We supply building contractors and small precast yards, who mix their own concrete and carry it away in barrows.
We want a drum concrete mixer of our own for them, to sell 300 a year.

1. Batch: at least 450 litres of wet concrete, up to 2,400 kg/m³. Crews overfill by a tenth, and it must stand that.
2. Stone up to 60 mm.
3. Emptying: 95% of the batch out within 45 seconds, by one operator.
4. Filling is by shovel or chute, over an edge no higher than 1,350 mm. Barrows need 900 mm clear under the outlet.
5. Supply: a 380 V three-phase site socket, 32 A.
6. Life: 2,000 full batches a year for five years before the drum needs weld repair. Allow four minutes of turning per batch.
7. It works outdoors in rain and cement slurry and is hosed down daily. It stands on rough ground and is dragged a few metres when empty.
8. Space: 2.4 m by 2.3 m of floor, under a 2.4 m lintel.
9. Mass: 1,000 kg empty, for our customers' one-tonne hoists.
10. Nobody standing at the machine should be able to put a finger into a running nip. A stop button must be within sight of the outlet.
11. Cost to make: 4,500 euros at most.
12. The maker is a general steel fabricator with welding, presses, plate rolls, laser and plasma cutting, saws, lathes, milling, grinding and a paint shop. Foundries, forges, gear cutters, rubber and plastics moulders, galvanisers, and hydraulic and transmission dealers are within reach.

**Design reasoning**

**What a full drum asks**

450 litres plus a tenth is close to 500 litres, or 1,200 kg and 11.8 kN. I size everything for that. While the drum lifts the batch, I take its centre as 300 mm to one side, so the drum needs 11.8 kN × 0.3 m = 3,540 Nm.

A drum 1,400 mm across has a critical speed of about 36 r/min, at which the batch would cling to the wall. I aim near 40% of that, so that the batch climbs and falls. At 14.7 r/min the power is 3,540 × 1.54 rad/s = 5.5 kW before losses. A 5.5 kW motor has nothing left for belts, gears and rubber, so I take 7.5 kW. It draws about 15 A, well inside the socket's 32 A.

**Getting the concrete out under a 2.4 m lintel**

The obvious way to empty a drum is to tip it. This drum's outlet edge lies 1,109 mm from mid-length and 360 mm below the axis. Tipped 45 degrees, it drops 1,039 mm below the pivot. With 900 mm left for the barrow, the pivot stands at 1,939 mm and the level drum's top at 2,671 mm. That breaks the lintel limit, and tipping also needs a yoke and a tilting drive.

So the drum stays level and empties by reversing. Forward, two low and two high oblique blades mix the batch. In reverse, two screws carry it up the outlet cone. Each screw is a scoop and a flight, both flat 5 mm plates, and winds 190 degrees. Flat plates need only a laser, where a true helix needs press tools.

The outlet throat is 600 mm across and sets the level: a little over 510 litres lie below it. At the feed end an 8 mm ring reaches inward to a 440 mm opening and turns the moving batch back. Neither mouth needs a door.

The axis stands at 1,426 mm. That puts the feed edge at 1,206 mm, the underside of the outlet collar at 1,066 mm and the top of the guide rings at 2,158 mm.

**Turning it without a gear ring**

A toothed ring round a 1,400 mm drum is a large casting or many segments, and it runs in slurry. The cost aim rules it out. I let the drum lie on eight rubber rollers and drive it by friction.

The drum weighs about 560 kg, so with the batch 17.3 kN rests on two rows. The rollers are 200 mm across and their shafts lie 540 mm either side of centre, so they touch 42.5 degrees from the bottom. The total pressure is 17.3 / cos 42.5° = 23.5 kN at rest. When the rollers pull, their friction carries part of the drum, so at a wet friction of 0.3 the grip is 0.3 × 23.5 / (1 + 0.3²) = 6.5 kN, against 3,540 / 0.7 = 5.1 kN needed, a margin of 1.3. At 30 degrees the margin would be only 1.1. The price of the wide stance is more load on the shafts.

Driving one row is not enough. The heavier row carries about 14.5 kN and grips with 4.3 kN at most. So a chain ties the two shafts together.

The drum's belly hangs between the sprockets, and a straight chain would run into it. An upper idler leads the chain underneath, and a lower one takes up slack in a 50 mm slot. The chain is 20A. Eleven teeth keep its waisted link plates about 3 mm off the 75 mm sprocket boss, where ten would run them 2 mm into it.

Guide rings run 6 mm inside the rollers' inner faces and stop the drum drifting. Gravity does the rest, and the drum lifts straight off.

**Shafts, and where the motor goes**

The heavier row puts 7.3 kN on each pair of rollers, 165 mm outboard of the bearing centre. On a 55 mm shaft that is 7,300 × 165 / 16,330 = 74 MPa, reversed at every turn. A 50 mm shaft, ground from 50.8 mm bar, would see 98 MPa, and its fatigue margin at the middle keyway could be as low as 1.2. I use quenched and tempered 42CrMo4 bright bar of 56 mm, which lifts that to 1.2 × (56/50.8)³ = 1.6. It is ground to 55 mm at the ends, with no deep shoulder at the bearing. The overhang lets worn rollers come off the ends with the bearings in place; at the driven end the coupling must come off first.

The reduction is 250/140 by belt and 133/17 in a bought spur reducer, 14.0 in all. A motor in line with the reducer would make the machine at least 2,550 mm long, over the limit. Two SPB belts fold the drive back, so the motor sits behind the stand, and they can slip in a jam. At rated motor torque the reducer delivers 694 Nm against its 1,100 Nm rating. A bought gear coupling joins it to the rear shaft, whose end moves as the shaft bends.

**Stand and drum as weldments**

At 300 a year, sawn stock sections and laser-cut plate in a welding jig beat castings or pressings. Rails, legs and drive shelf share one channel, 180 × 68 × 7 mm. Under two 7.3 kN loads a long rail sags about 0.25 mm. A 100 × 48 × 5 mm channel would sag seven times as much and tilt the bearings.

The shell and cones are 6 mm S355, cut flat, rolled and seam welded. The worst weld is where cone meets shell, with an estimated stress range of 90 MPa. For a class 71 weld that gives 2 million × (71/90)³ = 980,000 turns. The brief asks for 10,000 batches × 4 min × 14.7 = 590,000. If plate bending governs, a 5 mm wall raises the stress by (6/5)² and leaves only 330,000. So 6 mm stays, and it costs mass.

Roller hubs and the large pulley are sand cast, with draft and machining stock. The small pulley is turned from solid. Rubber is moulded directly on the hubs. The checker tread is embossed in flat 3 mm strip before rolling. Motor, reducer, coupling, bearings, chain, belts, starter and fasteners are bought.

**Order of assembly**

The stand is welded complete and painted. Blades go into the shell, and the flights and scoops into the outlet cone, before the ends are closed. Each shaft gets its sprocket first, then bearings, keys and rollers. The shafts are set on their seats, then come idlers, chain and reducer. With the coupling closed, the shafts are bolted down parallel and the reducer is bolted to its shelf. Motor, guard back, pulleys, belts and guard follow. The drum is lowered in last. The reducer is then lined up on shims under the drum's weight, and the bearing blocks are shifted in their slots until the drum stops drifting.

**Check against the brief**

- **Batch:** met at rest on a level stand, with a little over 510 litres below the throat against 495. Half a degree of tilt toward the outlet costs some 18 litres, about all there is to spare, so on rough ground the feet must be packed level. To be tested while turning, as a full drum may throw a few litres out. The loose dry charge, about half as much again as the wet batch, does not fit at once. It must go in by stages with the water.
- **Stone:** to be tested; I estimate the narrowest passage at 130 mm.
- **Emptying:** to be tested. I expect about 40 seconds; the stickiest mixes are the risk.
- **Heights:** met, 1,206 mm at the feed (at most 1,350) and 1,066 mm under the outlet (at least 900).
- **Supply:** met, about 15 A running.
- **Drum life:** to be tested. The estimate is 1,100 hours against 670, so it is finite.
- **Weather and ground:** to be tested. Motor and starter are IP55, but the bearing blocks' felt seals must be tried under the hose, and the rollers' grip in cement slurry. Dragging puts about 1.7 kN on each foot and some 50 MPa in a leg, against a yield of 235 MPa. A foot that catches can take the whole pull, four times as much, so that must be tried too.
- **Space:** met, 2,128 × 2,056 mm on the floor, within 2.4 × 2.3 m, and 2,158 mm high under the 2.4 m lintel.
- **Mass:** missed, at an estimated 1,130 kg before the guards still to come. Even a 5 mm drum would save only 67 kg. With the drum lifted off separately, each lift is below a tonne. Reducer and motor pull the stand's centre of mass about 310 mm toward the feed end and 340 mm toward the motor. Three lifting eyes on the rails stand round it, with some 200 mm to spare, for a chain sling whose legs can be shortened; from the corners, the slings would run into the rollers. Under two of the eyes a stamped plate gives both masses and forbids a lift with the drum on: slings would merely lean on the drum, and the whole machine would overload a one-tonne hoist. Will the buyer accept two lifts?
- **Nips:** missed. The belts and both pulleys are enclosed; a guard that stopped at the large pulley's axis would leave 129 mm of its front bare. But the chain and the rollers are bare. Fixed sheet guards must cover the chain and the roller nips, from outside and from under the drum. Still to be worked out are how they pass the shafts, the guide rings and the drum's 6 mm of float and yet let the drum lift off, and what mass they add.
- **Stop button:** met, on a post at the outlet end, 1,340 mm up.
- **Cost:** not costed; every part and hour must be priced against the 4,500 euros before release. Friction drive, stock sections, flat flights and bought transmission parts serve it.

Two more weak spots remain. The shafts' fatigue margin is between 1.6 and 2.7, depending on the notch factor taken at the middle keyway. If one breaks, a loaded drum of 1.76 tonnes drops on that side. The coupling tilts an estimated 0.8 of its permitted 1.5 degrees under a full batch. Both need a loaded test.

The model that follows doesn't have the guards over the chain and the rollers yet. They hold up its release, and so do the costing and the buyer's answer on two lifts.

design.py (build123d, millimetres) builds the pieces and their assembly, and ends with product, the parts list, where each made piece names the folder of its shop programs. Its other words: bodies: what moves as one, the first standing still; joins: how the copies of a body hold; joints: a tree, each at 0 in the pose drawn; holds_by: the pair that keeps a setting, or hand, or load; lifts_off: kept on by its weight, or free to be pulled out; flexible: thin and springy; couples: gears, screws, belts and cables; cables: drawn only; order: each copy with the way it comes from, and how far; show: about six seconds of the product at work; in_place: wound, tied or threaded where it sits; carries: the load of its use; yearly: how many are made in a year; spec: the ratings, loads, sizes and flows of such a product. Part 1 of 2:

FILE: design.py
"""Reversing drum concrete mixer, 500 litres, driven by eight rubber rollers."""
from math import acos, asin, atan, atan2, cos, degrees, hypot, radians, sin, sqrt, tan

from build123d import *


# Stock sections: width, depth, wall; without taper or root radius
RAIL = {"type": "channel", "w": 180, "h": 68, "wall": 7}
SEAT = {"type": "channel", "w": 100, "h": 48, "wall": 5}
BRACE = {"type": "angle", "w": 63, "h": 63, "wall": 6}
ANGLE = {"type": "angle", "w": 45, "h": 45, "wall": 5}
FLAT = {"type": "rect", "w": 50, "h": 6}
PLATE_T = 6
M6_HOLE, M8_HOLE, M10_HOLE, M12_HOLE, M20_HOLE = 6.6, 9, 11, 13.5, 21
FASTENERS = {6: (10, 4, 5.2, 12, 1.6), 8: (13, 5.3, 6.8, 16, 1.6), 10: (16, 6.4, 8.4, 20, 2), 12: (18, 7.5, 10.8, 24, 2.5), 20: (30, 12.5, 18, 37, 3)}  # flats, head, nut, washer's size and thickness

# Stand
STAND_L, STAND_W, STAND_H = 1520, 1280, 720
RAIL_UNDER = STAND_H - RAIL["w"]
RAIL_Z = STAND_H - RAIL["w"] / 2
INNER_X, INNER_Y = STAND_L / 2 - RAIL["h"], STAND_W / 2 - RAIL["h"]
LEG_L, LEG_Y = RAIL_UNDER - PLATE_T, (STAND_W - RAIL["w"]) / 2
FOOT_W, FOOT_L, FOOT_LIP = 84, 196, 2
GUSSET_W, GUSSET_H = 135, 230
BRACE_L, BRACE_ANGLE = 420, 30
SEAT_L, SEAT_X = 196, 380
IDLER_RAIL_GAP, IDLER_RAIL_OUT = 76, 160
IDLER_RAIL_L = STAND_W + IDLER_RAIL_OUT
IDLER_PLATE_W, IDLER_PLATE_Z = 80, (295, 635)
IDLER_WING_L, IDLER_WING_END, IDLER_WING_Z = 1040, 30, 530  # the plates stiffen the idler rails against the chain's pull
IDLER_TAKE_UP = 50  # takes up two links
EYE_W, EYE_T, EYE_HOLE, EYE_HOLE_Z = 70, 12, 22, 40
EYE_X, EYE_Y = 280, 250  # one eye on the rear rail, one on each side rail: round the stand's centre of mass, the slings clear of the rollers
MASS_PLATE_W, MASS_PLATE_H, MASS_PLATE_T = 150, 100, 3

# Shafts and rollers
SHAFT_D, SHAFT_BAR, SHAFT_Y = 55, 56, 540  # bright bar, ground and without shoulders, as it is longer than the lathe
SLIP, PRESS, HUB_PRESS = 0.04, 0.02, 0.04  # play of a sliding fit, grip of a bearing, grip of a hub
GROUND_X, HUB_SEAT_X, LEAD_L, LEAD_PLAY = 340, 455, 6, 0.1  # where the seats of bearing and hubs begin; the lead at each end
BLOCK_H, BLOCK_W, BLOCK_R, BLOCK_BOLTS, BLOCK_SLOT = 68, 66, 62, 160, 10
BLOCK_FOOT_L, BLOCK_FOOT_T, BLOCK_COVER_T, BLOCK_LUG_R = 196, 14, 8, 8
BEARING_RING_D, BEARING_W = 72, 45  # inner ring of a 22212 K on its adapter sleeve H 312
SHAFT_Z = STAND_H + SEAT["h"] + BLOCK_H
ROLLER_D, ROLLER_W, ROLLER_X, ROLLER_EDGE = 200, 85, 460, 5
GROOVES, GROOVE_W, GROOVE_DEPTH = 16, 3, 3
HUB_D, HUB_RIM_W, HUB_RIM_T, HUB_BOSS_D, HUB_WEB = 160, 80, 10, 88, 12
DRAFT, CAST_FILLET, CAST_STOCK = 2, 4, 2.5
ROLLER_END = ROLLER_X + 2 * ROLLER_W
END_WASHER_D, SPRING_WASHER_T, END_TAP_DEPTH, END_DRILL_DEPTH = 66, 2.5, 26, 34
KEYS = {SHAFT_BAR: (16, 10, 6, 4.3), SHAFT_D: (16, 10, 6, 4.3), 38: (10, 8, 5, 3.3), 28: (8, 7, 4, 3.3)}  # DIN 6885 by shaft: width, height, depth in shaft and hub
LONG_KEY, SHORT_KEY, COUPLING_KEY, MOTOR_KEY = 140, 45, 56, 70
SPROCKET_KEY_AT, RUN_OUT_D = -14.5, 50  # this keyway runs out in two arcs, as the shaft bends most here
COUPLING_D, COUPLING_FLANGE, COUPLING_PCD, COUPLING_BOLTS, SLEEVE_D = 168, 12, 146, 6, 120  # gear coupling
COUPLING_BOSS_D, COUPLING_HUB_L, COUPLING_GAP, CROWN_D, CROWN_Z = 80, 60, 18, 100, (34, 50)  # its teeth lie 102 apart and take 1.5 degrees each
REAR_SHAFT_END = ROLLER_END + COUPLING_HUB_L
COUPLING_X, COUPLING_KEY_AT = REAR_SHAFT_END + COUPLING_GAP / 2, 3 + COUPLING_KEY / 2
SET_SCREW_D, SET_SCREW_L = 8, 10
FRONT_KEYS = [(ROLLER_W - ROLLER_END, LONG_KEY), (ROLLER_END - ROLLER_W, LONG_KEY)]
REAR_KEYS = [*FRONT_KEYS, (REAR_SHAFT_END - COUPLING_KEY_AT, COUPLING_KEY)]

# Chain ISO 606 20A and its sprockets
PITCH, PIN_ROLLER_D, CHAIN_GAP, LINK_H, LINK_T, PIN_D, PIN_L = 31.75, 19.05, 18.9, 30, 4, 9.5, 40.4
TEETH, TIP_D, TOOTH_W, TOOTH_CHAMFER = 11, 126, 17.5, 2  # the fewest teeth that keep the link plates clear of the boss
TOOTH_SEAT_R, TOOTH_SEAT_ANGLE, TOOTH_FLANK_R, TOOTH_FLANK_ANGLE = 9.7, 120, 35, 30
PITCH_R = PITCH / 2 / sin(radians(180 / TEETH))
SPROCKET_BOSS_D, SPROCKET_BOSS_END, SPROCKET_SCREW = 75, 38, 25
SPROCKET_BORE = SHAFT_BAR + 0.1  # slides on the bar as drawn
UPPER_IDLER_Z = 585
LOWER_IDLER_Z, LINKS = 398.3, 96
IDLER_BEARING = (20, 47, 20.6)  # 3204: bore, outside, width
IDLER_W, IDLER_SHOULDER_D, CIRCLIP_GROOVE_D, CIRCLIP_GROOVE_W = 32, 41, 49.5, 1.85  # DIN 472 groove
IDLER_SPACER_D, IDLER_SPACER_BORE, IDLER_PLAY = 28, 21, 0.6  # play between the plates until the bolt is tight
IDLER_SPACER_L = (IDLER_RAIL_GAP - IDLER_PLAY - IDLER_BEARING[2]) / 2 - PLATE_T - FASTENERS[20][4]
IDLER_BOLT_L, IDLER_BOLT_THREAD = 110, 46  # ISO 4014, its plain shank in the bearing

# Reducer, belts and motor
REDUCER_H, REDUCER_W, REDUCER_BASE_W, REDUCER_BASE_T, REDUCER_R = 185, 90, 150, 20, 145
MODULE, PINION_TEETH, WHEEL_TEETH, GEAR_W, INPUT_D, INPUT_R = 2, 17, 133, 60, 28, 80
REDUCER_CENTRES, REDUCER_RATIO = MODULE * (PINION_TEETH + WHEEL_TEETH) / 2, WHEEL_TEETH / PINION_TEETH
JOURNAL_END = 65
REDUCER_ENDS = (-REDUCER_R, REDUCER_CENTRES + INPUT_R)
REDUCER_HOLES = [(y, x) for y in (REDUCER_ENDS[0] - 18, REDUCER_ENDS[1] + 18) for x in (-55, 55)]
SHIM_W, SHIM_T = 30, 3  # chosen to line the reducer up, with the drum on its rollers
SHELF_X, SHELF_Z, SHELF_FRONT = (STAND_L + RAIL["w"]) / 2, SHAFT_Z - REDUCER_H - SHIM_T, 350
SHELF_L, BEARER_X, BEARER_STRUT_Y = 900, 700, 1080  # a second beam, on a strut, carries the motor's far feet
BEARER_L = SHELF_FRONT + SHELF_L - STAND_W / 2
STRUT_ANGLE, STRUT_Y, STRUT_TOP = 40, 470, 610
STRUT_L = (RAIL["w"] - RAIL["wall"]) / cos(radians(STRUT_ANGLE))
BEARER_STRUT_L = (BEARER_STRUT_Y - STAND_W / 2) / cos(radians(STRUT_ANGLE))
BELT_W, BELT_ABOVE, BELT_BELOW, V_DEPTH, V_PITCH = 14, 3.5, 9.5, 14, 19  # ISO 4183 SPB grooves
PULLEY_W, PULLEY_X, PULLEY_BOSS_L, PULLEY_RIM_T, PULLEY_WEB = 44, 990, 22, 10, 12
LARGE_PULLEY, LARGE_BOSS_D = 250, 60
SMALL_PULLEY, SMALL_BOSS_D, BELT_CENTRES = 140, 70, 349.5  # belts SPB 1320
INPUT_Y = SHAFT_Y + REDUCER_CENTRES
MOTOR_H, MOTOR_SHAFT_D, MOTOR_SHAFT_L, MOTOR_A, MOTOR_B, MOTOR_C = 132, 38, 80, 216, 178, 89  # IEC frame 132M
MOTOR_Y, MOTOR_X = INPUT_Y + BELT_CENTRES, PULLEY_X + PULLEY_W / 2 - MOTOR_SHAFT_L
MOTOR_R, MOTOR_L, MOTOR_FOOT_T = 128, 435, 16
MOTOR_HOLES = [(y, x) for y in (-MOTOR_A / 2, MOTOR_A / 2) for x in (-MOTOR_C, -MOTOR_C - MOTOR_B)]
BASE_L, BASE_W, BASE_BEND_R, BASE_TAKE_UP = 380, 250, 10, 60
BASE_H, BASE_X = SHAFT_Z - MOTOR_H - SHELF_Z, MOTOR_X - MOTOR_C - MOTOR_B / 2

# Control post, at the discharge end and clear of the drum
POST_Y, POST_TOP, EARTH_Z = 900, 1460, 1020
SWITCH_Z, SWITCH_BOX, SWITCH_LUGS, GLANDS = 1270, (200, 300, 130), 330, (-70, -40, 40)
KNOB_AT, STOP_AT, STOP_TRAVEL = -60, 70, 6
LOCK_WASHER_T, PLUG_AT = 0.7, (-500, 1100, 34)

# Guards: the middle line of the sheet, from its screws; thickness, width, screw pitch
HOOD_X, HOOD_Z, HOOD_R, HOOD_SKIRT = 712, 685, 94, 160  # over the coupling
HOOD_TOP, HOOD_FRONT = SHAFT_Z + HOOD_R - HOOD_Z, SHAFT_Y - HOOD_R - STAND_W / 2
HOOD = ([(-20, 2.5), (HOOD_TOP, 2.5), (HOOD_TOP, HOOD_FRONT), (HOOD_TOP - HOOD_SKIRT, HOOD_FRONT)], 5, 96, 60)
GUARD_T, GUARD_L, GUARD_DROP, GUARD_SCREWS = 3, 615, 38, 300  # round the belts and all four nips
GUARD_GAP, GUARD_PAST = 4, 135  # from the large pulley's axis it reaches past the front of the rim
GUARD_X, GUARD_Y, GUARD_MIDDLE = SHELF_X + RAIL["w"] / 2, INPUT_Y - GUARD_PAST + GUARD_L / 2, SHAFT_Z - SHELF_Z + GUARD_DROP
GUARD_R = LARGE_PULLEY / 2 + BELT_ABOVE + GUARD_GAP + GUARD_T / 2
GUARD_DEPTH, BACK_DEPTH = PULLEY_X + PULLEY_W / 2 + GUARD_GAP - GUARD_T / 2 - GUARD_X, PULLEY_X - PULLEY_W / 2 - GUARD_GAP - GUARD_T / 2 - GUARD_X
GUARD_LOW, GUARD_HIGH = GUARD_MIDDLE - GUARD_R, GUARD_MIDDLE + GUARD_R
GUARD = ([(-20, GUARD_T / 2), (GUARD_LOW, GUARD_T / 2), (GUARD_LOW, GUARD_DEPTH), (GUARD_HIGH, GUARD_DEPTH), (GUARD_HIGH, 10)], GUARD_T, GUARD_L, GUARD_SCREWS)
BACK_WINDOWS = [(GUARD_MIDDLE, GUARD_Y - INPUT_Y, GUARD_GAP, LARGE_BOSS_D + 2 * GUARD_GAP),
                (GUARD_MIDDLE, GUARD_Y - MOTOR_Y, BASE_TAKE_UP, SMALL_BOSS_D + 2 * GUARD_GAP)]  # slots for the pulleys' bosses: place, length, width
GUARD_BACK = ([(-20, GUARD_T / 2), (GUARD_LOW + GUARD_GAP, GUARD_T / 2), (GUARD_LOW + GUARD_GAP, BACK_DEPTH), (GUARD_HIGH - GUARD_T, BACK_DEPTH)],
              GUARD_T, GUARD_L - 2, GUARD_SCREWS, BACK_WINDOWS)
SHELF_TAPS = [GUARD_Y + s * GUARD_SCREWS / 2 - SHELF_FRONT - SHELF_L / 2 for s in (-1, 1)]

# Drum
DRUM_D, SHELL_L, WALL, TRACK_T = 1400, 1244, 6, 3
SHELL_R = DRUM_D / 2 - TRACK_T
BORE_R = SHELL_R - WALL
DRUM_Z = SHAFT_Z + sqrt(((DRUM_D + ROLLER_D) / 2) ** 2 - SHAFT_Y ** 2)
SEAM = 0.1  # degrees of root gap at each butt weld
DISCHARGE_CONE = (300, BORE_R, 437, WALL)  # inside radii, length, wall; it runs on inside the collar to hold the batch
FEED_CONE = (344, BORE_R, 213, WALL)
COLLAR = (328, 356, 72, 4)
DISCHARGE_SLOPE = (BORE_R - DISCHARGE_CONE[0]) / DISCHARGE_CONE[2]
DISCHARGE_MOUTH, FEED_MOUTH = SHELL_L / 2 + DISCHARGE_CONE[2], SHELL_L / 2 + FEED_CONE[2]
RING_H, RING_T, RING_PLAY = 35, 6, 6
LIP_R, LIP_T = 386, 8
LIP_BORE_R = 220  # the lip reaches inward and turns the batch back
TRACK_X = ROLLER_X - RING_PLAY
TRACK_W = SHELL_L / 2 - TRACK_X
TREAD_ROWS, TREAD_PITCH, TREAD_L, TREAD_W, TREAD_H = 76, 56, 24, 3, 1.5
BLADE_T, BLADE_GAP = 5, 0.1
LOW_BLADE_L, LOW_BLADE_H, LOW_BLADE_ANGLE, LOW_BLADE_TURN, LOW_BLADE_Z = 1400, 180, 45, -75, 120
HIGH_BLADE_L, HIGH_BLADE_H, HIGH_BLADE_R, BLADE_ANGLE, HIGH_BLADE_Z = 700, 160, 400, 35, 140
BLADE_STRUT_AT, PAD_W = 250, 100
FLIGHT_KNEE = -700  # where the two plates of the discharge screw meet
FLIGHT_EDGES = [(0, -250, 170), (95, FLIGHT_KNEE, 110), (190, -DISCHARGE_MOUTH, 90)]  # start, knee, end: angle, place on the wall, inner radius

LOW = (Align.CENTER, Align.CENTER, Align.MIN)
HIGH = (Align.CENTER, Align.CENTER, Align.MAX)
BOTH = (-1, 1)
CORNERS = [(sx, sy) for sy in BOTH for sx in BOTH]


def polar(radius, angle):
    return Vector(radius * cos(radians(angle)), radius * sin(radians(angle)))


# ---------------------------------------------------------------- sawn sections

STRUT_FOOT = Vector(BLADE_STRUT_AT - BRACE["h"] / 2, (BLADE_T + BRACE["w"]) / 2).rotate(Axis.Z, 90 - BLADE_ANGLE)  # sideways, along the drum
PAD_R = sqrt(BORE_R ** 2 - (PAD_W / 2) ** 2) - BLADE_T
PAD_TURN = degrees(asin(STRUT_FOOT.X / PAD_R))


def blade_strut_cut():
    """Length, mitre and bevel that stand a strut on its pad."""
    s, c, slope = sin(radians(BLADE_ANGLE)), cos(radians(BLADE_ANGLE)), tan(radians(PAD_TURN))
    heel = PAD_R / cos(radians(PAD_TURN)) - slope * (BLADE_STRUT_AT * s - BLADE_T / 2 * c)
    return heel - HIGH_BLADE_R + HIGH_BLADE_H / 2, (0, 0), (degrees(atan(slope * c)), degrees(atan(slope * s)))


SQUARE = (0, 0)
SAWN = {  # section, length, (mitre, bevel) at each end
    "long_rail": (RAIL, STAND_L, (0, 45), (0, -45)),
    "side_rail": (RAIL, STAND_W, (0, 45), (0, -45)),
    "leg": (RAIL, LEG_L, SQUARE, SQUARE),
    "left_brace": (BRACE, BRACE_L, (BRACE_ANGLE - 90, 0), (BRACE_ANGLE, 0)),
    "right_brace": (BRACE, BRACE_L, (-BRACE_ANGLE, 0), (90 - BRACE_ANGLE, 0)),
    "seat": (SEAT, SEAT_L, SQUARE, SQUARE),
    "idler_rail": (ANGLE, IDLER_RAIL_L, SQUARE, SQUARE),
    "end_bar": (FLAT, IDLER_RAIL_GAP + 2 * ANGLE["w"], SQUARE, SQUARE),
    "shelf": (RAIL, SHELF_L, SQUARE, SQUARE),
    "shelf_strut": (ANGLE, STRUT_L, (-STRUT_ANGLE, 0), (-STRUT_ANGLE, 0)),
    "motor_bearer": (SEAT, BEARER_L, SQUARE, SQUARE),
    "bearer_strut": (ANGLE, BEARER_STRUT_L, (STRUT_ANGLE, 0), (STRUT_ANGLE - 90, 0)),
    "post_arm": (SEAT, POST_Y - STAND_W / 2, SQUARE, (-45, 0)),
    "control_post": (SEAT, POST_TOP - RAIL_Z, (45, 0), SQUARE),
    "blade_strut": (BRACE, *blade_strut_cut()),
}
SEAT_HOLES = [(s * BLOCK_BOLTS / 2, 0) for s in BOTH]
SHELF_HOLES = [(SHAFT_Y + y - SHELF_FRONT - SHELF_L / 2, x) for y, x in REDUCER_HOLES]
RAIL_HOLES = [(s * HOOD[3] / 2 - HOOD_X, RAIL_Z - HOOD_Z) for s in BOTH]
POST_HOLES = [(z - (RAIL_Z + POST_TOP) / 2, 0) for z in (EARTH_Z, SWITCH_Z - SWITCH_LUGS / 2, SWITCH_Z + SWITCH_LUGS / 2)]


def sawn(name, holes=(), hole_d=0):
    """A length of stock along x, its back on z = 0, with holes through the back."""
    section, length, start, end = SAWN[name]
    w, h, wall = section["w"], section["h"], section.get("wall")
    with BuildPart() as bar:
        with BuildSketch(Plane.YZ):
            if section["type"] == "rect":
                Rectangle(w, h)
            elif section["type"] == "angle":
                Polygon((0, 0), (w, 0), (w, wall), (wall, wall), (wall, h), (0, h), align=None)
            else:
                Rectangle(w, h, align=(Align.CENTER, Align.MIN))
                with Locations((0, wall)):
                    Rectangle(w - 2 * wall, h, align=(Align.CENTER, Align.MIN), mode=Mode.SUBTRACT)
        extrude(amount=length / 2 + 2 * w, both=True)
        for x, (mitre, bevel), keep in ((-length / 2, start, Keep.TOP), (length / 2, end, Keep.BOTTOM)):
            split(bisect_by=Plane((x, 0, 0), z_dir=(1, -tan(radians(mitre)), -tan(radians(bevel)))), keep=keep)
        if holes:
            with Locations(*holes):
                Cylinder(hole_d / 2, wall, align=LOW, mode=Mode.SUBTRACT)
    return bar.part


def make_front_rail():
    return sawn("long_rail")


def make_rear_rail():
    return sawn("long_rail", RAIL_HOLES, 6)  # M6 for the hood


def make_side_rail():
    return sawn("side_rail")


def make_leg():
    return sawn("leg")


def make_left_brace():
    return sawn("left_brace")


def make_right_brace():
    return sawn("right_brace")


def make_seat():
    return sawn("seat", SEAT_HOLES, M12_HOLE)


def make_idler_rail():
    return sawn("idler_rail")


def make_end_bar():
    return sawn("end_bar")


def make_shelf():
    with BuildPart() as shelf:
        add(sawn("shelf", SHELF_HOLES, M12_HOLE))
        with BuildSketch(Plane.XZ.offset(-RAIL["w"] / 2)):  # M6 for the belt guard
            with Locations(*[(x, GUARD_DROP) for x in SHELF_TAPS]):
                Circle(6 / 2)
        extrude(amount=RAIL["wall"], mode=Mode.SUBTRACT)
    return shelf.part


def make_shelf_strut():
    return sawn("shelf_strut")


def make_motor_bearer():
    return sawn("motor_bearer")


def make_bearer_strut():
    return sawn("bearer_strut")


def make_post_arm():
    return sawn("post_arm")


def make_control_post():
    return sawn("control_post", POST_HOLES, 6)  # M6 for the earth stud and the switch


def make_blade_strut():
    return sawn("blade_strut")


# ---------------------------------------------------------------- plates of the stand

def make_foot():
    with BuildPart() as foot:
        with BuildSketch():
            RectangleRounded(FOOT_W, FOOT_L, 2)
        extrude(amount=PLATE_T)
    return foot.part


def make_gusset():
    with BuildPart() as gusset:
        with BuildSketch():
            Polygon((0, 0), (GUSSET_W, 0), (0, GUSSET_H), align=None)
        extrude(amount=PLATE_T / 2, both=True)
    return gusset.part


def make_idler_plate():
    bottom, top = IDLER_PLATE_Z
    with BuildPart() as plate:
        with BuildSketch():
            with Locations((0, (bottom + top) / 2)):
                RectangleRounded(IDLER_PLATE_W, top - bottom, 10)
            wing = [(IDLER_PLATE_W / 2, bottom), (IDLER_WING_L / 2, IDLER_WING_Z - IDLER_WING_END), (IDLER_WING_L / 2, IDLER_WING_Z)]
            Polygon(*wing, *[(-y, z) for y, z in reversed(wing)], align=None)
            with Locations((0, UPPER_IDLER_Z)):
                Circle(M20_HOLE / 2, mode=Mode.SUBTRACT)
            with Locations((0, LOWER_IDLER_Z)):
                SlotCenterToCenter(IDLER_TAKE_UP, M20_HOLE, rotation=90, mode=Mode.SUBTRACT)
        extrude(amount=PLATE_T / 2, both=True)
    return plate.part


def make_reducer_shim():
    with BuildPart() as shim:
        with BuildSketch():
            RectangleRounded(SHIM_W, REDUCER_BASE_W, 2)
            with Locations(*[(0, x) for _, x in REDUCER_HOLES[:2]]):
                Circle(M12_HOLE / 2, mode=Mode.SUBTRACT)
        extrude(amount=SHIM_T)
    return shim.part


def make_lifting_eye():
    """Stands on a rail, over its web."""
    with BuildPart() as eye:
        with BuildSketch():
            Rectangle(EYE_W, EYE_HOLE_Z, align=(Align.CENTER, Align.MIN))
            with Locations((0, EYE_HOLE_Z)):
                Circle(EYE_W / 2)
                Circle(EYE_HOLE / 2, mode=Mode.SUBTRACT)
        extrude(amount=EYE_T)
    return eye.part

def make_mass_plate():
    """Stamped with the masses of drum and stand, and with the ban on lifting them together."""
    with BuildPart() as plate:
        with BuildSketch():
            RectangleRounded(MASS_PLATE_W, MASS_PLATE_H, 5)
        extrude(amount=MASS_PLATE_T)
    return plate.part


BASE_SLOTS = [(y, MOTOR_X + x - BASE_X) for y, x in MOTOR_HOLES]


def make_motor_base():
    """A bridge of plate, its top on z = 0, with slots for tightening the belts."""
    with BuildPart() as base:
        with BuildSketch(Plane.XZ):
            RectangleRounded(BASE_L, 2 * BASE_H, BASE_BEND_R + PLATE_T)
            RectangleRounded(BASE_L - 2 * PLATE_T, 2 * (BASE_H - PLATE_T), BASE_BEND_R, mode=Mode.SUBTRACT)
            Rectangle(BASE_L, BASE_H, align=(Align.CENTER, Align.MAX), mode=Mode.SUBTRACT)
        extrude(amount=BASE_W / 2, both=True)
        with BuildSketch(Plane.XY.offset(BASE_H)):
            with Locations(*BASE_SLOTS):
                SlotCenterToCenter(BASE_TAKE_UP, M10_HOLE)
        extrude(amount=-PLATE_T, mode=Mode.SUBTRACT)
    return base.part


def bend_radius(thickness):
    return thickness + 1

def folded(line, thickness, width, screw_pitch, windows=()):
    """Sheet bent along a line; its first leg, with two screw holes, lies on z = 0."""
    with BuildPart() as sheet:
        with BuildSketch(Plane.XZ):
            with BuildLine():
                FilletPolyline(*line, radius=bend_radius(thickness) + thickness / 2)
            trace(line_width=thickness)
        extrude(amount=width / 2, both=True)
        with GridLocations(0, screw_pitch, 1, 2):
            Cylinder(M6_HOLE / 2, thickness, align=LOW, mode=Mode.SUBTRACT)
        for x, y, length, size in windows:
            with BuildSketch(Plane.XY.offset(line[-1][1])):
                with Locations((x, y)):
                    SlotCenterToCenter(length, size, rotation=90)
            extrude(amount=thickness, both=True, mode=Mode.SUBTRACT)
    return sheet.part


def make_coupling_hood():
    return folded(*HOOD)


def make_belt_guard():
    return folded(*GUARD)


def make_guard_back():
    return folded(*GUARD_BACK)


def make_guard_end():
    with BuildPart() as end:
        with BuildSketch():
            RectangleRounded(2 * GUARD_R, GUARD_DEPTH - 10, bend_radius(GUARD_T) + GUARD_T / 2)
        extrude(amount=GUARD_T)
    return end.part


# ---------------------------------------------------------------- drum, its axis along z

def revolved(points, arc=360):
    with BuildPart() as body:
        with BuildSketch(Plane.XZ):
            Polygon(*points, align=None)
        revolve(axis=Axis.Z, revolution_arc=arc)
    return body.part


def band(inner, outer, length, arc=360):
    return revolved([(inner, 0), (outer, 0), (outer, length), (inner, length)], arc)


def wall_step(small, large, length, wall):
    """From the inside of a cone to its outside: outward, and toward the small end."""
    return polar(wall, -degrees(atan2(large - small, length)))


def cone(small, large, length, wall):
    inside = [Vector(large, length), Vector(small, 0)]
    return revolved(inside + [p + wall_step(small, large, length, wall) for p in reversed(inside)], 360 - SEAM)


COLLAR_AT = SHELL_L / 2 + (BORE_R + WALL * sqrt(1 + DISCHARGE_SLOPE ** 2) - COLLAR[0]) / DISCHARGE_SLOPE  # where it sits on the cone
TREAD_STEP = (180 - SEAM) / TREAD_ROWS
TREAD = [(0.5, -45, (-1, 0, 1)), (1.5, 45, (-0.5, 0.5))]  # two rows of the pattern: place round the hoop, slant, places across


def make_shell():
    return band(BORE_R, SHELL_R, SHELL_L, 360 - SEAM)


def make_discharge_cone():
    return cone(*DISCHARGE_CONE)


def make_feed_cone():
    return cone(*FEED_CONE)


def make_collar():
    return cone(*COLLAR)


def make_feed_lip():
    return band(LIP_BORE_R, LIP_R, LIP_T)


def make_guide_ring():
    return band(SHELL_R, SHELL_R + RING_H, RING_T)


def make_track():
    """Half a hoop of checker plate."""
    sink = 0.3
    with BuildPart() as lentil:  # embossed, as there is no rolled checker plate in stock
        with BuildSketch(Plane.YZ.offset(-sink)):
            SlotOverall(TREAD_L + 2 * (TREAD_H + sink), TREAD_W + 2 * (TREAD_H + sink))
        extrude(amount=TREAD_H + sink, taper=45)
    with BuildPart() as rows:
        add(band(SHELL_R, DRUM_D / 2, TRACK_W, 2 * TREAD_STEP))
        for radius, mode in ((DRUM_D / 2, Mode.ADD), (SHELL_R, Mode.SUBTRACT)):
            with Locations(*[Rot(0, 0, row * TREAD_STEP) * Pos(radius, 0, TRACK_W / 2 + k * TREAD_PITCH) * Rot(slant, 0, 0)
                             for row, slant, across in TREAD for k in across]):
                add(lentil.part, mode=mode)
    first, *others = [Rot(0, 0, row * TREAD_STEP) * rows.solid() for row in range(0, TREAD_ROWS, 2)]
    return first.fuse(*others, glue=True)


def make_low_blade():
    """Stands obliquely on the shell, so its edge is an ellipse; x points outward."""
    radii = BORE_R - BLADE_GAP, (BORE_R - BLADE_T / 2 - BLADE_GAP) / sin(radians(LOW_BLADE_ANGLE))
    with BuildPart() as blade:
        with BuildSketch():
            Ellipse(*radii)
            with Locations((-LOW_BLADE_H, 0)):
                Ellipse(*radii, mode=Mode.SUBTRACT)
            Rectangle(BORE_R, LOW_BLADE_L, align=(Align.MIN, Align.CENTER), mode=Mode.INTERSECT)
        extrude(amount=BLADE_T / 2, both=True)
    return blade.part


def make_high_blade():
    with BuildPart() as blade:
        with BuildSketch():
            RectangleRounded(HIGH_BLADE_H, HIGH_BLADE_L, 20)
        extrude(amount=BLADE_T / 2, both=True)
    return blade.part


def make_strut_pad():
    with BuildPart() as pad:
        with BuildSketch():
            RectangleRounded(PAD_W, PAD_W, 5)
        extrude(amount=BLADE_T)
    return pad.part


def wall_radius(z):
    return BORE_R + min(0, z + SHELL_L / 2) * DISCHARGE_SLOPE


def flight_ray(angle, z, inner):
    """An edge of the discharge screw, from the knee's point on the axis: to its inner corner, and to the wall."""
    ray = polar(wall_radius(z), angle) + Vector(0, 0, z - FLIGHT_KNEE)
    return ray * inner / wall_radius(z), ray


def flight_place(k):
    (_, first), (_, second) = (flight_ray(*edge) for edge in FLIGHT_EDGES[k:k + 2])
    return Plane((0, 0, FLIGHT_KNEE), first, first.cross(second)).location


def flight_plate(k):
    """A flat plate between two edges of the screw, cut so that both its faces clear the shell and the cone."""
    place = flight_place(k)
    (a, far_a), (b, far_b) = ([(place.inverse() * Pos(0, 0, FLIGHT_KNEE) * Pos(p)).position for p in flight_ray(*edge)] for edge in FLIGHT_EDGES[k:k + 2])

    def on_wall(ray):
        inside, outside = 0, 2
        while outside - inside > 1e-6:
            middle = (inside + outside) / 2
            faces = [(place * Pos(middle * ray.X, middle * ray.Y, z)).position for z in (0, BLADE_T)]
            clear = all(hypot(p.X, p.Y) < wall_radius(p.Z) - BLADE_GAP for p in faces)
            inside, outside = (middle, outside) if clear else (inside, middle)
        return inside * ray.X, inside * ray.Y

    rim = [on_wall(far_a + (far_b - far_a) * t / 60) for t in range(61)]
    in_shell = sum((place * Pos(*p)).position.Z > BLADE_T - SHELL_L / 2 for p in rim)
    with BuildPart() as plate:
        with BuildSketch():
            with BuildLine():
                if in_shell:
                    Spline(*rim[:in_shell])
                    Line(rim[in_shell - 1], rim[in_shell])
                Spline(*rim[in_shell:])
                Polyline(rim[-1], (b.X, b.Y), (a.X, a.Y), rim[0])
            make_face()
        extrude(amount=BLADE_T, dir=(0, 0, 1))
    return plate.part


def make_scoop():
    """The first plate of the discharge screw: it takes the batch from the shell into the cone."""
    return flight_plate(0)


def make_flight():
    """The second plate, which lifts it over the mouth."""
    return flight_plate(1)


# ---------------------------------------------------------------- what turns: axis along z, key toward +x

def keyed_bore(d, bore=None):
    """The hole in a hub for a shaft of this size."""
    width, _, _, depth = KEYS[d]
    with BuildPart() as hole:
        with BuildSketch():
            Circle((bore or d) / 2)
            Rectangle(d / 2 + depth, width, align=(Align.MIN, Align.CENTER))
        extrude(amount=ROLLER_W, both=True)
    return hole.part


def set_screw_hole(z):
    with BuildPart() as hole:
        with BuildSketch(Plane.ZX):
            with Locations((z, 0)):
                Circle(SET_SCREW_D / 2)
        extrude(amount=SPROCKET_BOSS_D / 2 + 1)
    return hole.part


def key(length, d=SHAFT_D, play=SLIP):
    """A DIN 6885 A key, as it lies in its shaft; without play, its seat."""
    width, height, depth, _ = KEYS[d]
    with BuildPart() as bar:
        with BuildSketch(Plane.YZ.offset(d / 2 - depth)):
            SlotOverall(length - play, width - play, rotation=90)
        extrude(amount=height)
    return bar.part


def shaft(right_end, keys):
    width, _, depth, _ = KEYS[SHAFT_BAR]
    with BuildPart() as bar:
        Cylinder(SHAFT_BAR / 2, 2 * GROUND_X)
        for side, end in zip(BOTH, (ROLLER_END, right_end)):
            for d, start, stop in shaft_seats(end):
                with Locations((0, 0, side * (start + stop) / 2)):
                    Cylinder(d / 2, stop - start)
            with Locations(Plane((0, 0, side * end), z_dir=(0, 0, side))):
                Hole(12 / 2, END_TAP_DEPTH)
                Hole(10.2 / 2, END_DRILL_DEPTH)
        for z, length in keys:
            with Locations((0, 0, z)):
                add(key(length, play=0), mode=Mode.SUBTRACT)
        with BuildSketch(Plane.XZ):
            with Locations(((SHAFT_BAR + RUN_OUT_D) / 2 - depth, SPROCKET_KEY_AT)):
                SlotCenterToCenter(SHORT_KEY, RUN_OUT_D, rotation=90)
        extrude(amount=width / 2, both=True, mode=Mode.SUBTRACT)
    return bar.part


def shaft_seats(end):
    """The ground lengths of one end: for the adapter sleeve and its seals, for the hubs, and the lead."""
    return [(SHAFT_D, GROUND_X, HUB_SEAT_X), (SHAFT_D + HUB_PRESS, HUB_SEAT_X, end - LEAD_L), (SHAFT_D - LEAD_PLAY, end - LEAD_L, end)]


def make_front_shaft():
    return shaft(ROLLER_END, FRONT_KEYS)


def make_rear_shaft():
    return shaft(REAR_SHAFT_END, REAR_KEYS)


def wheel_section(rim_r, rim_t, rim_w, boss_r, boss_z, web, crown=0):
    """Half section of a cast wheel, parted at z = 0: rim, web and boss, with draft and fillets."""
    slope, half = tan(radians(DRAFT)), []
    for side, top in zip(BOTH, map(abs, boss_z)):
        half.append([(r, side * z) for r, z in [
            (0, top), (boss_r, top), (boss_r + (top - web / 2) * slope, web / 2),
            (rim_r - rim_t - (rim_w - web) / 2 * slope, web / 2), (rim_r - rim_t, rim_w / 2), (rim_r - crown, rim_w / 2)]])
    with BuildSketch() as section:
        Polygon(*half[0], (rim_r, 0), *reversed(half[1]), align=None)
        fillet([v for v in section.vertices() if abs(abs(v.Y) - web / 2) < 0.01], CAST_FILLET)
    return section.sketch


HUB_CROWN = HUB_RIM_W / 2 * tan(radians(DRAFT))


def hub_casting(stock=0):
    with BuildPart() as casting:
        with BuildSketch(Plane.XZ):
            add(wheel_section(HUB_D / 2, HUB_RIM_T, HUB_RIM_W + 2 * stock, HUB_BOSS_D / 2,
                              (ROLLER_W / 2 + stock,) * 2, HUB_WEB, HUB_CROWN * (1 + 2 * stock / HUB_RIM_W)))
        revolve(axis=Axis.Z)
    return casting.part


def make_hub():
    with BuildPart() as hub:
        add(hub_casting())
        add(keyed_bore(SHAFT_D), mode=Mode.SUBTRACT)
    return hub.part


def make_tyre():
    """Rubber cured on the hub's rim; the round shoulder is the outside of a pair."""
    inner, rim, side = HUB_D / 2 - HUB_CROWN, HUB_RIM_W / 2, ROLLER_W / 2
    with BuildPart() as tyre:
        with BuildSketch(Plane.XZ) as section:
            Polygon((inner, -side), (ROLLER_D / 2, -side), (ROLLER_D / 2, side), (inner, side),
                    (inner, rim), (HUB_D / 2, 0), (inner, -rim), align=None)
            fillet(section.vertices().group_by(Axis.X)[-1].sort_by(Axis.Y)[-1], ROLLER_EDGE)
        revolve(axis=Axis.Z)
        with BuildSketch():
            with PolarLocations(ROLLER_D / 2, GROOVES):
                SlotOverall(2 * GROOVE_DEPTH, GROOVE_W)
        extrude(amount=ROLLER_W, both=True, mode=Mode.SUBTRACT)
    return tyre.part


def make_end_washer():
    return band(M12_HOLE / 2, END_WASHER_D / 2, PLATE_T)


def make_idler_spacer():
    return band(IDLER_SPACER_BORE / 2, IDLER_SPACER_D / 2, IDLER_SPACER_L)


def tooth_gap():
    """One side of the gap that lies on +x: where the roller's seat ends, and where the flank ends."""
    out = 180 - TOOTH_SEAT_ANGLE / 2
    seat_end = Vector(PITCH_R, 0) + polar(TOOTH_SEAT_R, out)
    return seat_end, seat_end + polar(TOOTH_FLANK_R, out) - polar(TOOTH_FLANK_R, out + TOOTH_FLANK_ANGLE)


def toothed_disc():
    seat_end, flank_end = tooth_gap()
    with BuildSketch() as gap:
        with BuildLine():
            RadiusArc((PITCH_R - TOOTH_SEAT_R, 0), seat_end, TOOTH_SEAT_R)
            RadiusArc(seat_end, flank_end, -TOOTH_FLANK_R)
            Line(flank_end, (flank_end.X, 0))
            mirror(about=Plane.XZ)
        make_face()
    with BuildPart() as disc:
        Cylinder(TIP_D / 2, TOOTH_W)
        chamfer(disc.edges().filter_by(GeomType.CIRCLE), TOOTH_CHAMFER)
        with BuildSketch():
            with PolarLocations(0, TEETH, 180 / TEETH):
                add(gap.sketch)
        extrude(amount=TOOTH_W, both=True, mode=Mode.SUBTRACT)
    return disc.part


def make_sprocket():
    with BuildPart() as sprocket:
        add(toothed_disc())
        Cylinder(SPROCKET_BOSS_D / 2, SPROCKET_BOSS_END, align=LOW)
        chamfer(sprocket.edges().sort_by(Axis.Z)[-1], 1)
        add(keyed_bore(SHAFT_BAR, SPROCKET_BORE), mode=Mode.SUBTRACT)
        add(set_screw_hole(SPROCKET_SCREW), mode=Mode.SUBTRACT)
    return sprocket.part


def make_idler():
    _, outside, width = IDLER_BEARING
    with BuildPart() as idler:
        add(toothed_disc())
        Cylinder(SPROCKET_BOSS_D / 2, IDLER_W)
        Cylinder(IDLER_SHOULDER_D / 2, IDLER_W, mode=Mode.SUBTRACT)
        with Locations((0, 0, -width / 2)):
            Cylinder((outside - PRESS) / 2, IDLER_W, align=LOW, mode=Mode.SUBTRACT)
        with Locations((0, 0, width / 2)):
            Cylinder(CIRCLIP_GROOVE_D / 2, CIRCLIP_GROOVE_W, align=LOW, mode=Mode.SUBTRACT)
    return idler.part


def vee(datum_r, below):
    """The section of a groove, or of a belt, round a datum circle."""
    angle = 38 if 2 * datum_r > 190 else 34
    top, bottom = (BELT_W / 2 + h * tan(radians(angle / 2)) for h in (BELT_ABOVE, -below))
    return [(datum_r - below, -bottom), (datum_r + BELT_ABOVE, -top), (datum_r + BELT_ABOVE, top), (datum_r - below, bottom)]


PULLEY_BOSS_END = PULLEY_W / 2 + PULLEY_BOSS_L
PULLEY_SCREW = PULLEY_W / 2 + PULLEY_BOSS_L / 2


def pulley(blank, datum, shaft_d):
    with BuildPart() as wheel:
        add(blank)
        for side in BOTH:
            with Locations((0, 0, side * V_PITCH / 2)):
                add(revolved(vee(datum / 2, V_DEPTH)), mode=Mode.SUBTRACT)
        add(keyed_bore(shaft_d), mode=Mode.SUBTRACT)
        add(set_screw_hole(PULLEY_SCREW), mode=Mode.SUBTRACT)
    return wheel.part


def large_pulley_casting(stock=0):
    rim_t = BELT_ABOVE + V_DEPTH + PULLEY_RIM_T
    with BuildPart() as casting:
        with BuildSketch(Plane.XZ):
            add(wheel_section(LARGE_PULLEY / 2 + BELT_ABOVE + stock, rim_t + stock, PULLEY_W + 2 * stock, LARGE_BOSS_D / 2 + CAST_STOCK,
                              (PULLEY_W / 2 + stock, PULLEY_BOSS_END + stock), PULLEY_WEB, stock / 3))
        revolve(axis=Axis.Z)
    return casting.part


def make_large_pulley():
    with BuildPart() as blank:
        add(large_pulley_casting())
        with Locations((0, 0, PULLEY_W / 2)):
            add(band(LARGE_BOSS_D / 2, LARGE_BOSS_D, PULLEY_BOSS_L), mode=Mode.SUBTRACT)
    return pulley(blank.part, LARGE_PULLEY, INPUT_D)


def make_small_pulley():
    with BuildPart() as blank:
        Cylinder(SMALL_PULLEY / 2 + BELT_ABOVE, PULLEY_W)
        Cylinder(SMALL_BOSS_D / 2, PULLEY_BOSS_END, align=LOW)
    return pulley(blank.part, SMALL_PULLEY, MOTOR_SHAFT_D)


# ---------------------------------------------------------------- bought parts

CHAIN_WHEELS = [(Vector(0, LOWER_IDLER_Z), 1), (Vector(SHAFT_Y, SHAFT_Z), 1),
                (Vector(0, UPPER_IDLER_Z), -1), (Vector(-SHAFT_Y, SHAFT_Z), 1)]  # centre, sense of the wrap


def chain_pins():
    pairs = list(zip(CHAIN_WHEELS, CHAIN_WHEELS[1:] + CHAIN_WHEELS[:1]))
    headings = [degrees(atan2((b - a).Y, (b - a).X) - asin((sb - sa) * PITCH_R / (b - a).length)) for (a, sa), (b, sb) in pairs]
    runs = []  # each wrap and each span, with the links that it holds
    for k, ((a, sa), (b, sb)) in enumerate(pairs):
        wrap = sa * (headings[k] - headings[k - 1]) % 360
        arc = CenterArc(a, PITCH_R, headings[k - 1] - 90 * sa, wrap * sa)
        span = Line(arc @ 1, b + polar(PITCH_R, headings[k] - 90 * sb))
        runs += [(arc, wrap * TEETH / 360), (span, span.length / PITCH)]
    step, pins, along = sum(links for _, links in runs) / LINKS, [], 0
    for run, links in runs:
        while along < links - 1e-6:
            pins.append(run @ (max(along, 0) / links))
            along += step
        along -= links
    return pins


PINS = chain_pins()


def meshing(centre):
    """The turn of a sprocket that seats the chain's rollers between its teeth."""
    arm = min((pin - centre for pin in PINS), key=lambda v: v.length)
    return degrees(atan2(arm.Y, arm.X)) % (360 / TEETH) + 180 / TEETH


def chain_link(gap, d, length):
    with BuildPart() as link:
        with BuildSketch(*[Plane.XY.offset(side * (gap + LINK_T) / 2) for side in BOTH]):
            SlotCenterToCenter(PITCH, LINK_H)
            with GridLocations(0, 2 * LINK_H, 1, 2):
                Circle(LINK_H * 0.6, mode=Mode.SUBTRACT)
        extrude(amount=LINK_T / 2, both=True)
        with GridLocations(PITCH, 0, 2, 1):
            Cylinder(d / 2, length)
    return link.solid()


def make_chain():
    links = chain_link(CHAIN_GAP, PIN_ROLLER_D, CHAIN_GAP), chain_link(CHAIN_GAP + 2 * LINK_T + 0.2, PIN_D, PIN_L)
    return Compound([Location((a + b) / 2, degrees(atan2((b - a).Y, (b - a).X))) * links[k % 2]
                     for k, (a, b) in enumerate(zip(PINS, PINS[1:] + PINS[:1]))])


def make_belt():
    lean = degrees(asin((LARGE_PULLEY - SMALL_PULLEY) / 2 / BELT_CENTRES))
    with BuildPart() as belt:
        with BuildLine() as path:
            large = CenterArc((0, 0), LARGE_PULLEY / 2, 90 - lean, 180 + 2 * lean)
            small = CenterArc((BELT_CENTRES, 0), SMALL_PULLEY / 2, lean - 90, 180 - 2 * lean)
            Line(large @ 1, small @ 0)
            Line(small @ 1, large @ 0)
        with BuildSketch(Plane.XZ.rotated((0, 0, 90 - lean))):
            Polygon(*vee(LARGE_PULLEY / 2, BELT_BELOW), align=None)
        sweep(path=path.wire())
    return belt.part


def make_coupling_hub():
    with BuildPart() as hub:
        Cylinder(COUPLING_BOSS_D / 2, COUPLING_HUB_L, align=LOW)
        with Locations((0, 0, CROWN_Z[0])):
            Cylinder(CROWN_D / 2, CROWN_Z[1] - CROWN_Z[0], align=LOW)
        add(keyed_bore(SHAFT_D), mode=Mode.SUBTRACT)
    return hub.part

def make_coupling_sleeve():
    """Flanged and filled with grease; its lip seals on the hub."""
    face, lip, bore = -COUPLING_GAP / 2, CROWN_Z[1] + 2, CROWN_D / 2
    with BuildPart() as sleeve:
        add(revolved([(bore, face), (COUPLING_D / 2, face), (COUPLING_D / 2, face + COUPLING_FLANGE), (SLEEVE_D / 2, face + COUPLING_FLANGE),
                      (SLEEVE_D / 2, lip + 5), (COUPLING_BOSS_D / 2, lip + 5), (COUPLING_BOSS_D / 2, lip), (bore, lip)]))
        with PolarLocations(COUPLING_PCD / 2, COUPLING_BOLTS):
            Hole(M8_HOLE / 2)
    return sleeve.part

def make_pillow_block():
    """Iron housing, its feet slotted for setting the shafts parallel; the cover, on three screws, faces +z."""
    lugs = PolarLocations(BLOCK_R + 3, 3, 90)
    with BuildPart() as block:
        with BuildSketch() as round_part:
            Circle(BLOCK_R)
            with lugs:
                Circle(BLOCK_LUG_R)
        extrude(amount=BLOCK_W / 2, both=True)
        with BuildSketch():
            Rectangle(1.8 * BLOCK_R, BLOCK_H, align=(Align.CENTER, Align.MAX))
            with Locations((0, -BLOCK_H)):
                Rectangle(BLOCK_FOOT_L, BLOCK_FOOT_T, align=(Align.CENTER, Align.MIN))
        extrude(amount=BLOCK_W / 2 - 2, both=True)
        with BuildSketch(Plane.XY.offset(BLOCK_W / 2)):
            offset(round_part.sketch, -1.5)
        extrude(amount=BLOCK_COVER_T)
        with BuildSketch(Plane.XY.offset(BLOCK_W / 2 + BLOCK_COVER_T)):
            with lugs:
                RegularPolygon(5.7, 6)
        extrude(amount=4)
        Cylinder(SHAFT_D / 2 + 0.5, 2 * BLOCK_W, mode=Mode.SUBTRACT)
        Cylinder(BEARING_RING_D / 2 + 0.05, BEARING_W + 0.1, mode=Mode.SUBTRACT)
        with BuildSketch(Plane.XZ.offset(BLOCK_H)):
            with Locations(*SEAT_HOLES):
                SlotCenterToCenter(BLOCK_SLOT, M12_HOLE)
        extrude(amount=-BLOCK_FOOT_T, mode=Mode.SUBTRACT)
    return block.part


def make_reducer():
    """Split iron case; the output lies on the z axis, the input further along x."""
    front, rear = REDUCER_ENDS
    middle, half = (front + rear) / 2, REDUCER_BASE_W / 2
    with BuildPart() as case:
        with BuildSketch():
            with BuildLine():
                lean = degrees(asin((REDUCER_R - INPUT_R) / REDUCER_CENTRES))
                large = CenterArc((0, 0), REDUCER_R, 90 - lean, 90 + lean)
                small = CenterArc((REDUCER_CENTRES, 0), INPUT_R, 0, 90 - lean)
                Line(small @ 1, large @ 0)
                Polyline((front, 0), (front, 10 - REDUCER_H), (rear, 10 - REDUCER_H), (rear, 0))
            make_face()
        extrude(amount=REDUCER_W / 2, both=True)
        with Locations((middle, REDUCER_BASE_T / 2 - REDUCER_H)):
            Box(rear - front + 66, REDUCER_BASE_T, REDUCER_BASE_W)
        with Locations((middle, -REDUCER_H)):
            Box(rear - front + 66, 12, 62, mode=Mode.SUBTRACT)
        with BuildSketch(Plane.XZ):
            with Locations((middle, 0)):
                RectangleRounded(rear - front + 56, REDUCER_BASE_W, 10)
        extrude(amount=10, both=True)
        with BuildSketch(Plane.XZ):
            with Locations(*[(x, z) for x in (front - 10, -80, 80, rear + 10) for z in (15 - half, half - 15)]):
                RegularPolygon(9, 6)
        extrude(amount=17, both=True)
        with Locations(*[(front - 14, -18, side * (half - 10)) for side in BOTH]):
            Box(20, 16, 12)  # lifting lugs
        for x, radius in ((0, 55), (REDUCER_CENTRES, 42)):
            with Locations((x, 0)):
                Cylinder(radius, REDUCER_BASE_W + 10)
        for x, teeth, d, side in ((0, WHEEL_TEETH, SHAFT_D, -1), (REDUCER_CENTRES, PINION_TEETH, INPUT_D, 1)):
            with Locations((x, 0)):
                Cylinder(MODULE * (teeth / 2 + 2), GEAR_W + 0.2, mode=Mode.SUBTRACT)
            with Locations((x, 0, side * 20)):
                Cylinder(d / 2 + 0.05, 2 * (JOURNAL_END + 20), mode=Mode.SUBTRACT)
        with BuildSketch(Plane.XZ.offset(REDUCER_H)):
            with Locations(*REDUCER_HOLES):
                Circle(M12_HOLE / 2)
        extrude(amount=-REDUCER_BASE_T, mode=Mode.SUBTRACT)
    return case.part


def stub_shaft(d, start, end, key_at, key_length, fit=-SLIP):
    """The moving part of a reducer or motor, with its key."""
    with BuildPart() as stub:
        with Locations((0, 0, start)):
            Cylinder((d + fit) / 2, end - start, align=LOW)
        with Locations((0, 0, key_at)):
            add(key(key_length, d))
    return stub.part


def geared(stub, teeth, z, turn):
    """A shaft of the reducer with its involute gear."""
    pitch_r = MODULE * teeth / 2
    base_r, root_r, tip_r = pitch_r * cos(radians(20)), pitch_r - 1.25 * MODULE, pitch_r + MODULE
    involute = lambda r: degrees(tan(a := acos(min(1, base_r / r))) - a)
    flank = [(r, 85 / teeth + involute(pitch_r) - involute(r)) for r in (root_r, pitch_r - MODULE / 2, pitch_r, tip_r - MODULE / 2, tip_r)]
    tooth = [(r, -a) for r, a in flank] + flank[::-1]
    with BuildPart() as part:
        with BuildSketch(Plane.XY.offset(z)):
            Polygon(*[polar(r, turn + a + k * 360 / teeth) for k in range(teeth) for r, a in tooth], align=None)
        extrude(amount=GEAR_W / 2, both=True)
        add(stub)
    return part.part


def make_motor():
    """Foot-mounted, the shaft's shoulder on z = 0."""
    with BuildPart() as motor:
        add(revolved([(0, -2), (45, -2), (105, -20), (MOTOR_R - 16, -35), (MOTOR_R - 16, 110 - MOTOR_L), (MOTOR_R, 110 - MOTOR_L),
                      (MOTOR_R, 30 - MOTOR_L), (MOTOR_R - 25, -MOTOR_L), (0, -MOTOR_L)]))
        with BuildSketch(Plane.XY.offset(-40)):
            with PolarLocations(MOTOR_R - 10, 24):
                Rectangle(20, 4)
        extrude(amount=155 - MOTOR_L)
        with Locations((0, MOTOR_R + 15, -120)):
            Box(110, 90, 110)
        with Locations(Plane((0, MOTOR_R + 35, -175), z_dir=(0, 0, -1))):
            Cylinder(14, 25, align=LOW)
        with BuildSketch(Plane.XY.offset(-MOTOR_C - MOTOR_B / 2)):
            with Locations((0, -MOTOR_H)):
                Rectangle(MOTOR_A + 56, MOTOR_FOOT_T, align=(Align.CENTER, Align.MIN))
                Rectangle(150, 55, align=(Align.CENTER, Align.MIN))
        extrude(amount=MOTOR_B / 2 + 25, both=True)
        Cylinder(MOTOR_SHAFT_D / 2 + 0.05, 200, align=HIGH, mode=Mode.SUBTRACT)
        with BuildSketch(Plane.XZ.offset(MOTOR_H)):
            with Locations(*MOTOR_HOLES):
                Circle(6)
        extrude(amount=-MOTOR_FOOT_T, mode=Mode.SUBTRACT)
    return motor.part


def make_switch():
    """Enclosure with two lugs and three glands, its back on z = 0."""
    width, height, depth = SWITCH_BOX
    with BuildPart() as box:
        with BuildSketch():
            RectangleRounded(width, height, 10)
        extrude(amount=depth)
        with BuildSketch():
            SlotCenterToCenter(SWITCH_LUGS, 20, rotation=90)
            with GridLocations(0, SWITCH_LUGS, 1, 2):
                Circle(3.3, mode=Mode.SUBTRACT)
        extrude(amount=5)
        with BuildSketch(Plane.XZ.offset(-height / 2)):
            with Locations(*[(x, depth / 2) for x in GLANDS]):
                RegularPolygon(13, 6)
        extrude(amount=-20)
        with Locations((0, KNOB_AT, depth), (0, STOP_AT, depth)):
            Hole(5.05, 25)
    return box.part


def make_switch_knob():
    with BuildPart() as knob:
        Cylinder(5, 25, align=HIGH)
        Cylinder(22, 8, align=LOW)
        with BuildSketch():
            SlotOverall(64, 14, rotation=90)
        extrude(amount=28)
    return knob.part


def make_stop_button():
    """A mushroom head, 40 across."""
    return revolved([(0, STOP_TRAVEL - 25), (5, STOP_TRAVEL - 25), (5, STOP_TRAVEL), (14, STOP_TRAVEL), (14, 18), (20, 18), (20, 25), (14, 30), (0, 31)])


def make_plug():
    """IEC 60309 32 A 3P+E, its shroud 57.3 across."""
    return revolved([(0, 0), (14, 0), (16, 30), (34, 55), (34, 125), (57.3 / 2, 125), (57.3 / 2, 171), (25, 171), (25, 130), (0, 130)])


def make_circlip():
    return band(IDLER_SHOULDER_D / 2, CIRCLIP_GROOVE_D / 2, 1.75, 320)


def hexagon(across_flats, height):
    with BuildPart() as head:
        with BuildSketch():
            RegularPolygon(across_flats / 2, 6, major_radius=False)
        extrude(amount=height)
        add(revolved([(0, 0), (across_flats / 2, 0), (across_flats, height / 2), (across_flats / 2, height), (0, height)]), mode=Mode.INTERSECT)
    return head.part


def bolt(d, length):
    with BuildPart() as part:
        add(hexagon(*FASTENERS[d][:2]))
        Cylinder(d / 2, length, align=HIGH)
    return part.part


def lock_nut(d):
    flats, _, height, *_ = FASTENERS[d]
    with BuildPart() as part:
        add(hexagon(flats, height))
        with Locations((0, 0, height)):
            Cone(0.47 * flats, 0.4 * flats, 0.3 * d, align=LOW)
        Hole(d / 2)
    return part.part


def washer(d):
    return band(d / 2 + (0.5 if d > 10 else 0.25), FASTENERS[d][3] / 2, FASTENERS[d][4])


def make_set_screw():
    with BuildPart() as screw:
        Cylinder(SET_SCREW_D / 2, SET_SCREW_L, align=HIGH)
        with BuildSketch():
            RegularPolygon(2, 6, major_radius=False)
        extrude(amount=-4, mode=Mode.SUBTRACT)
    return screw.part


# ---------------------------------------------------------------- assembly

def at(origin, x_dir, z_dir):
    return Plane(origin, x_dir, z_dir).location


def on_axis(y, z, x=0, turn=0):
    """A place on an axis that runs along the machine."""
    return Plane.YZ.location * Pos(y, z, x) * Rot(0, 0, turn)


def along(z, side=1):
    """Moved along the axis; for side -1, the like place at the other end."""
    return Rot(0 if side > 0 else 180, 0, 0) * Pos(0, 0, z)


def set_screw_at(z, shaft_d, fit=-SLIP):
    return Pos(0, (shaft_d + fit) / 2 + SET_SCREW_L, z) * Rot(-90, 0, 0)


X, Y, Z = Vector(1, 0, 0), Vector(0, 1, 0), Vector(0, 0, 1)

lower, rear, upper, front = [on_axis(c.X, c.Y, 0, meshing(c)) for c, _ in CHAIN_WHEELS]
drum = on_axis(0, DRUM_Z, 0, 184)

if __name__ == "__main__":
    shafts, idlers = (front, rear), (upper, lower)
    stations = [(s, side) for s in shafts for side in BOTH]
    rollers = [s * along(ROLLER_X + ROLLER_W, side) * along(ROLLER_W / 2, half) for s, side in stations for half in BOTH]
    reducer, driven = on_axis(SHAFT_Y, SHAFT_Z, SHELF_X), on_axis(INPUT_Y, SHAFT_Z, PULLEY_X) * along(0, -1)
    motor, driver = on_axis(MOTOR_Y, SHAFT_Z, MOTOR_X), on_axis(MOTOR_Y, SHAFT_Z, PULLEY_X) * along(0, -1)
    coupling = rear * along(COUPLING_X)
    driven_hub, driving_hub = coupling * along(COUPLING_GAP / 2, -1), coupling * along(COUPLING_GAP / 2)
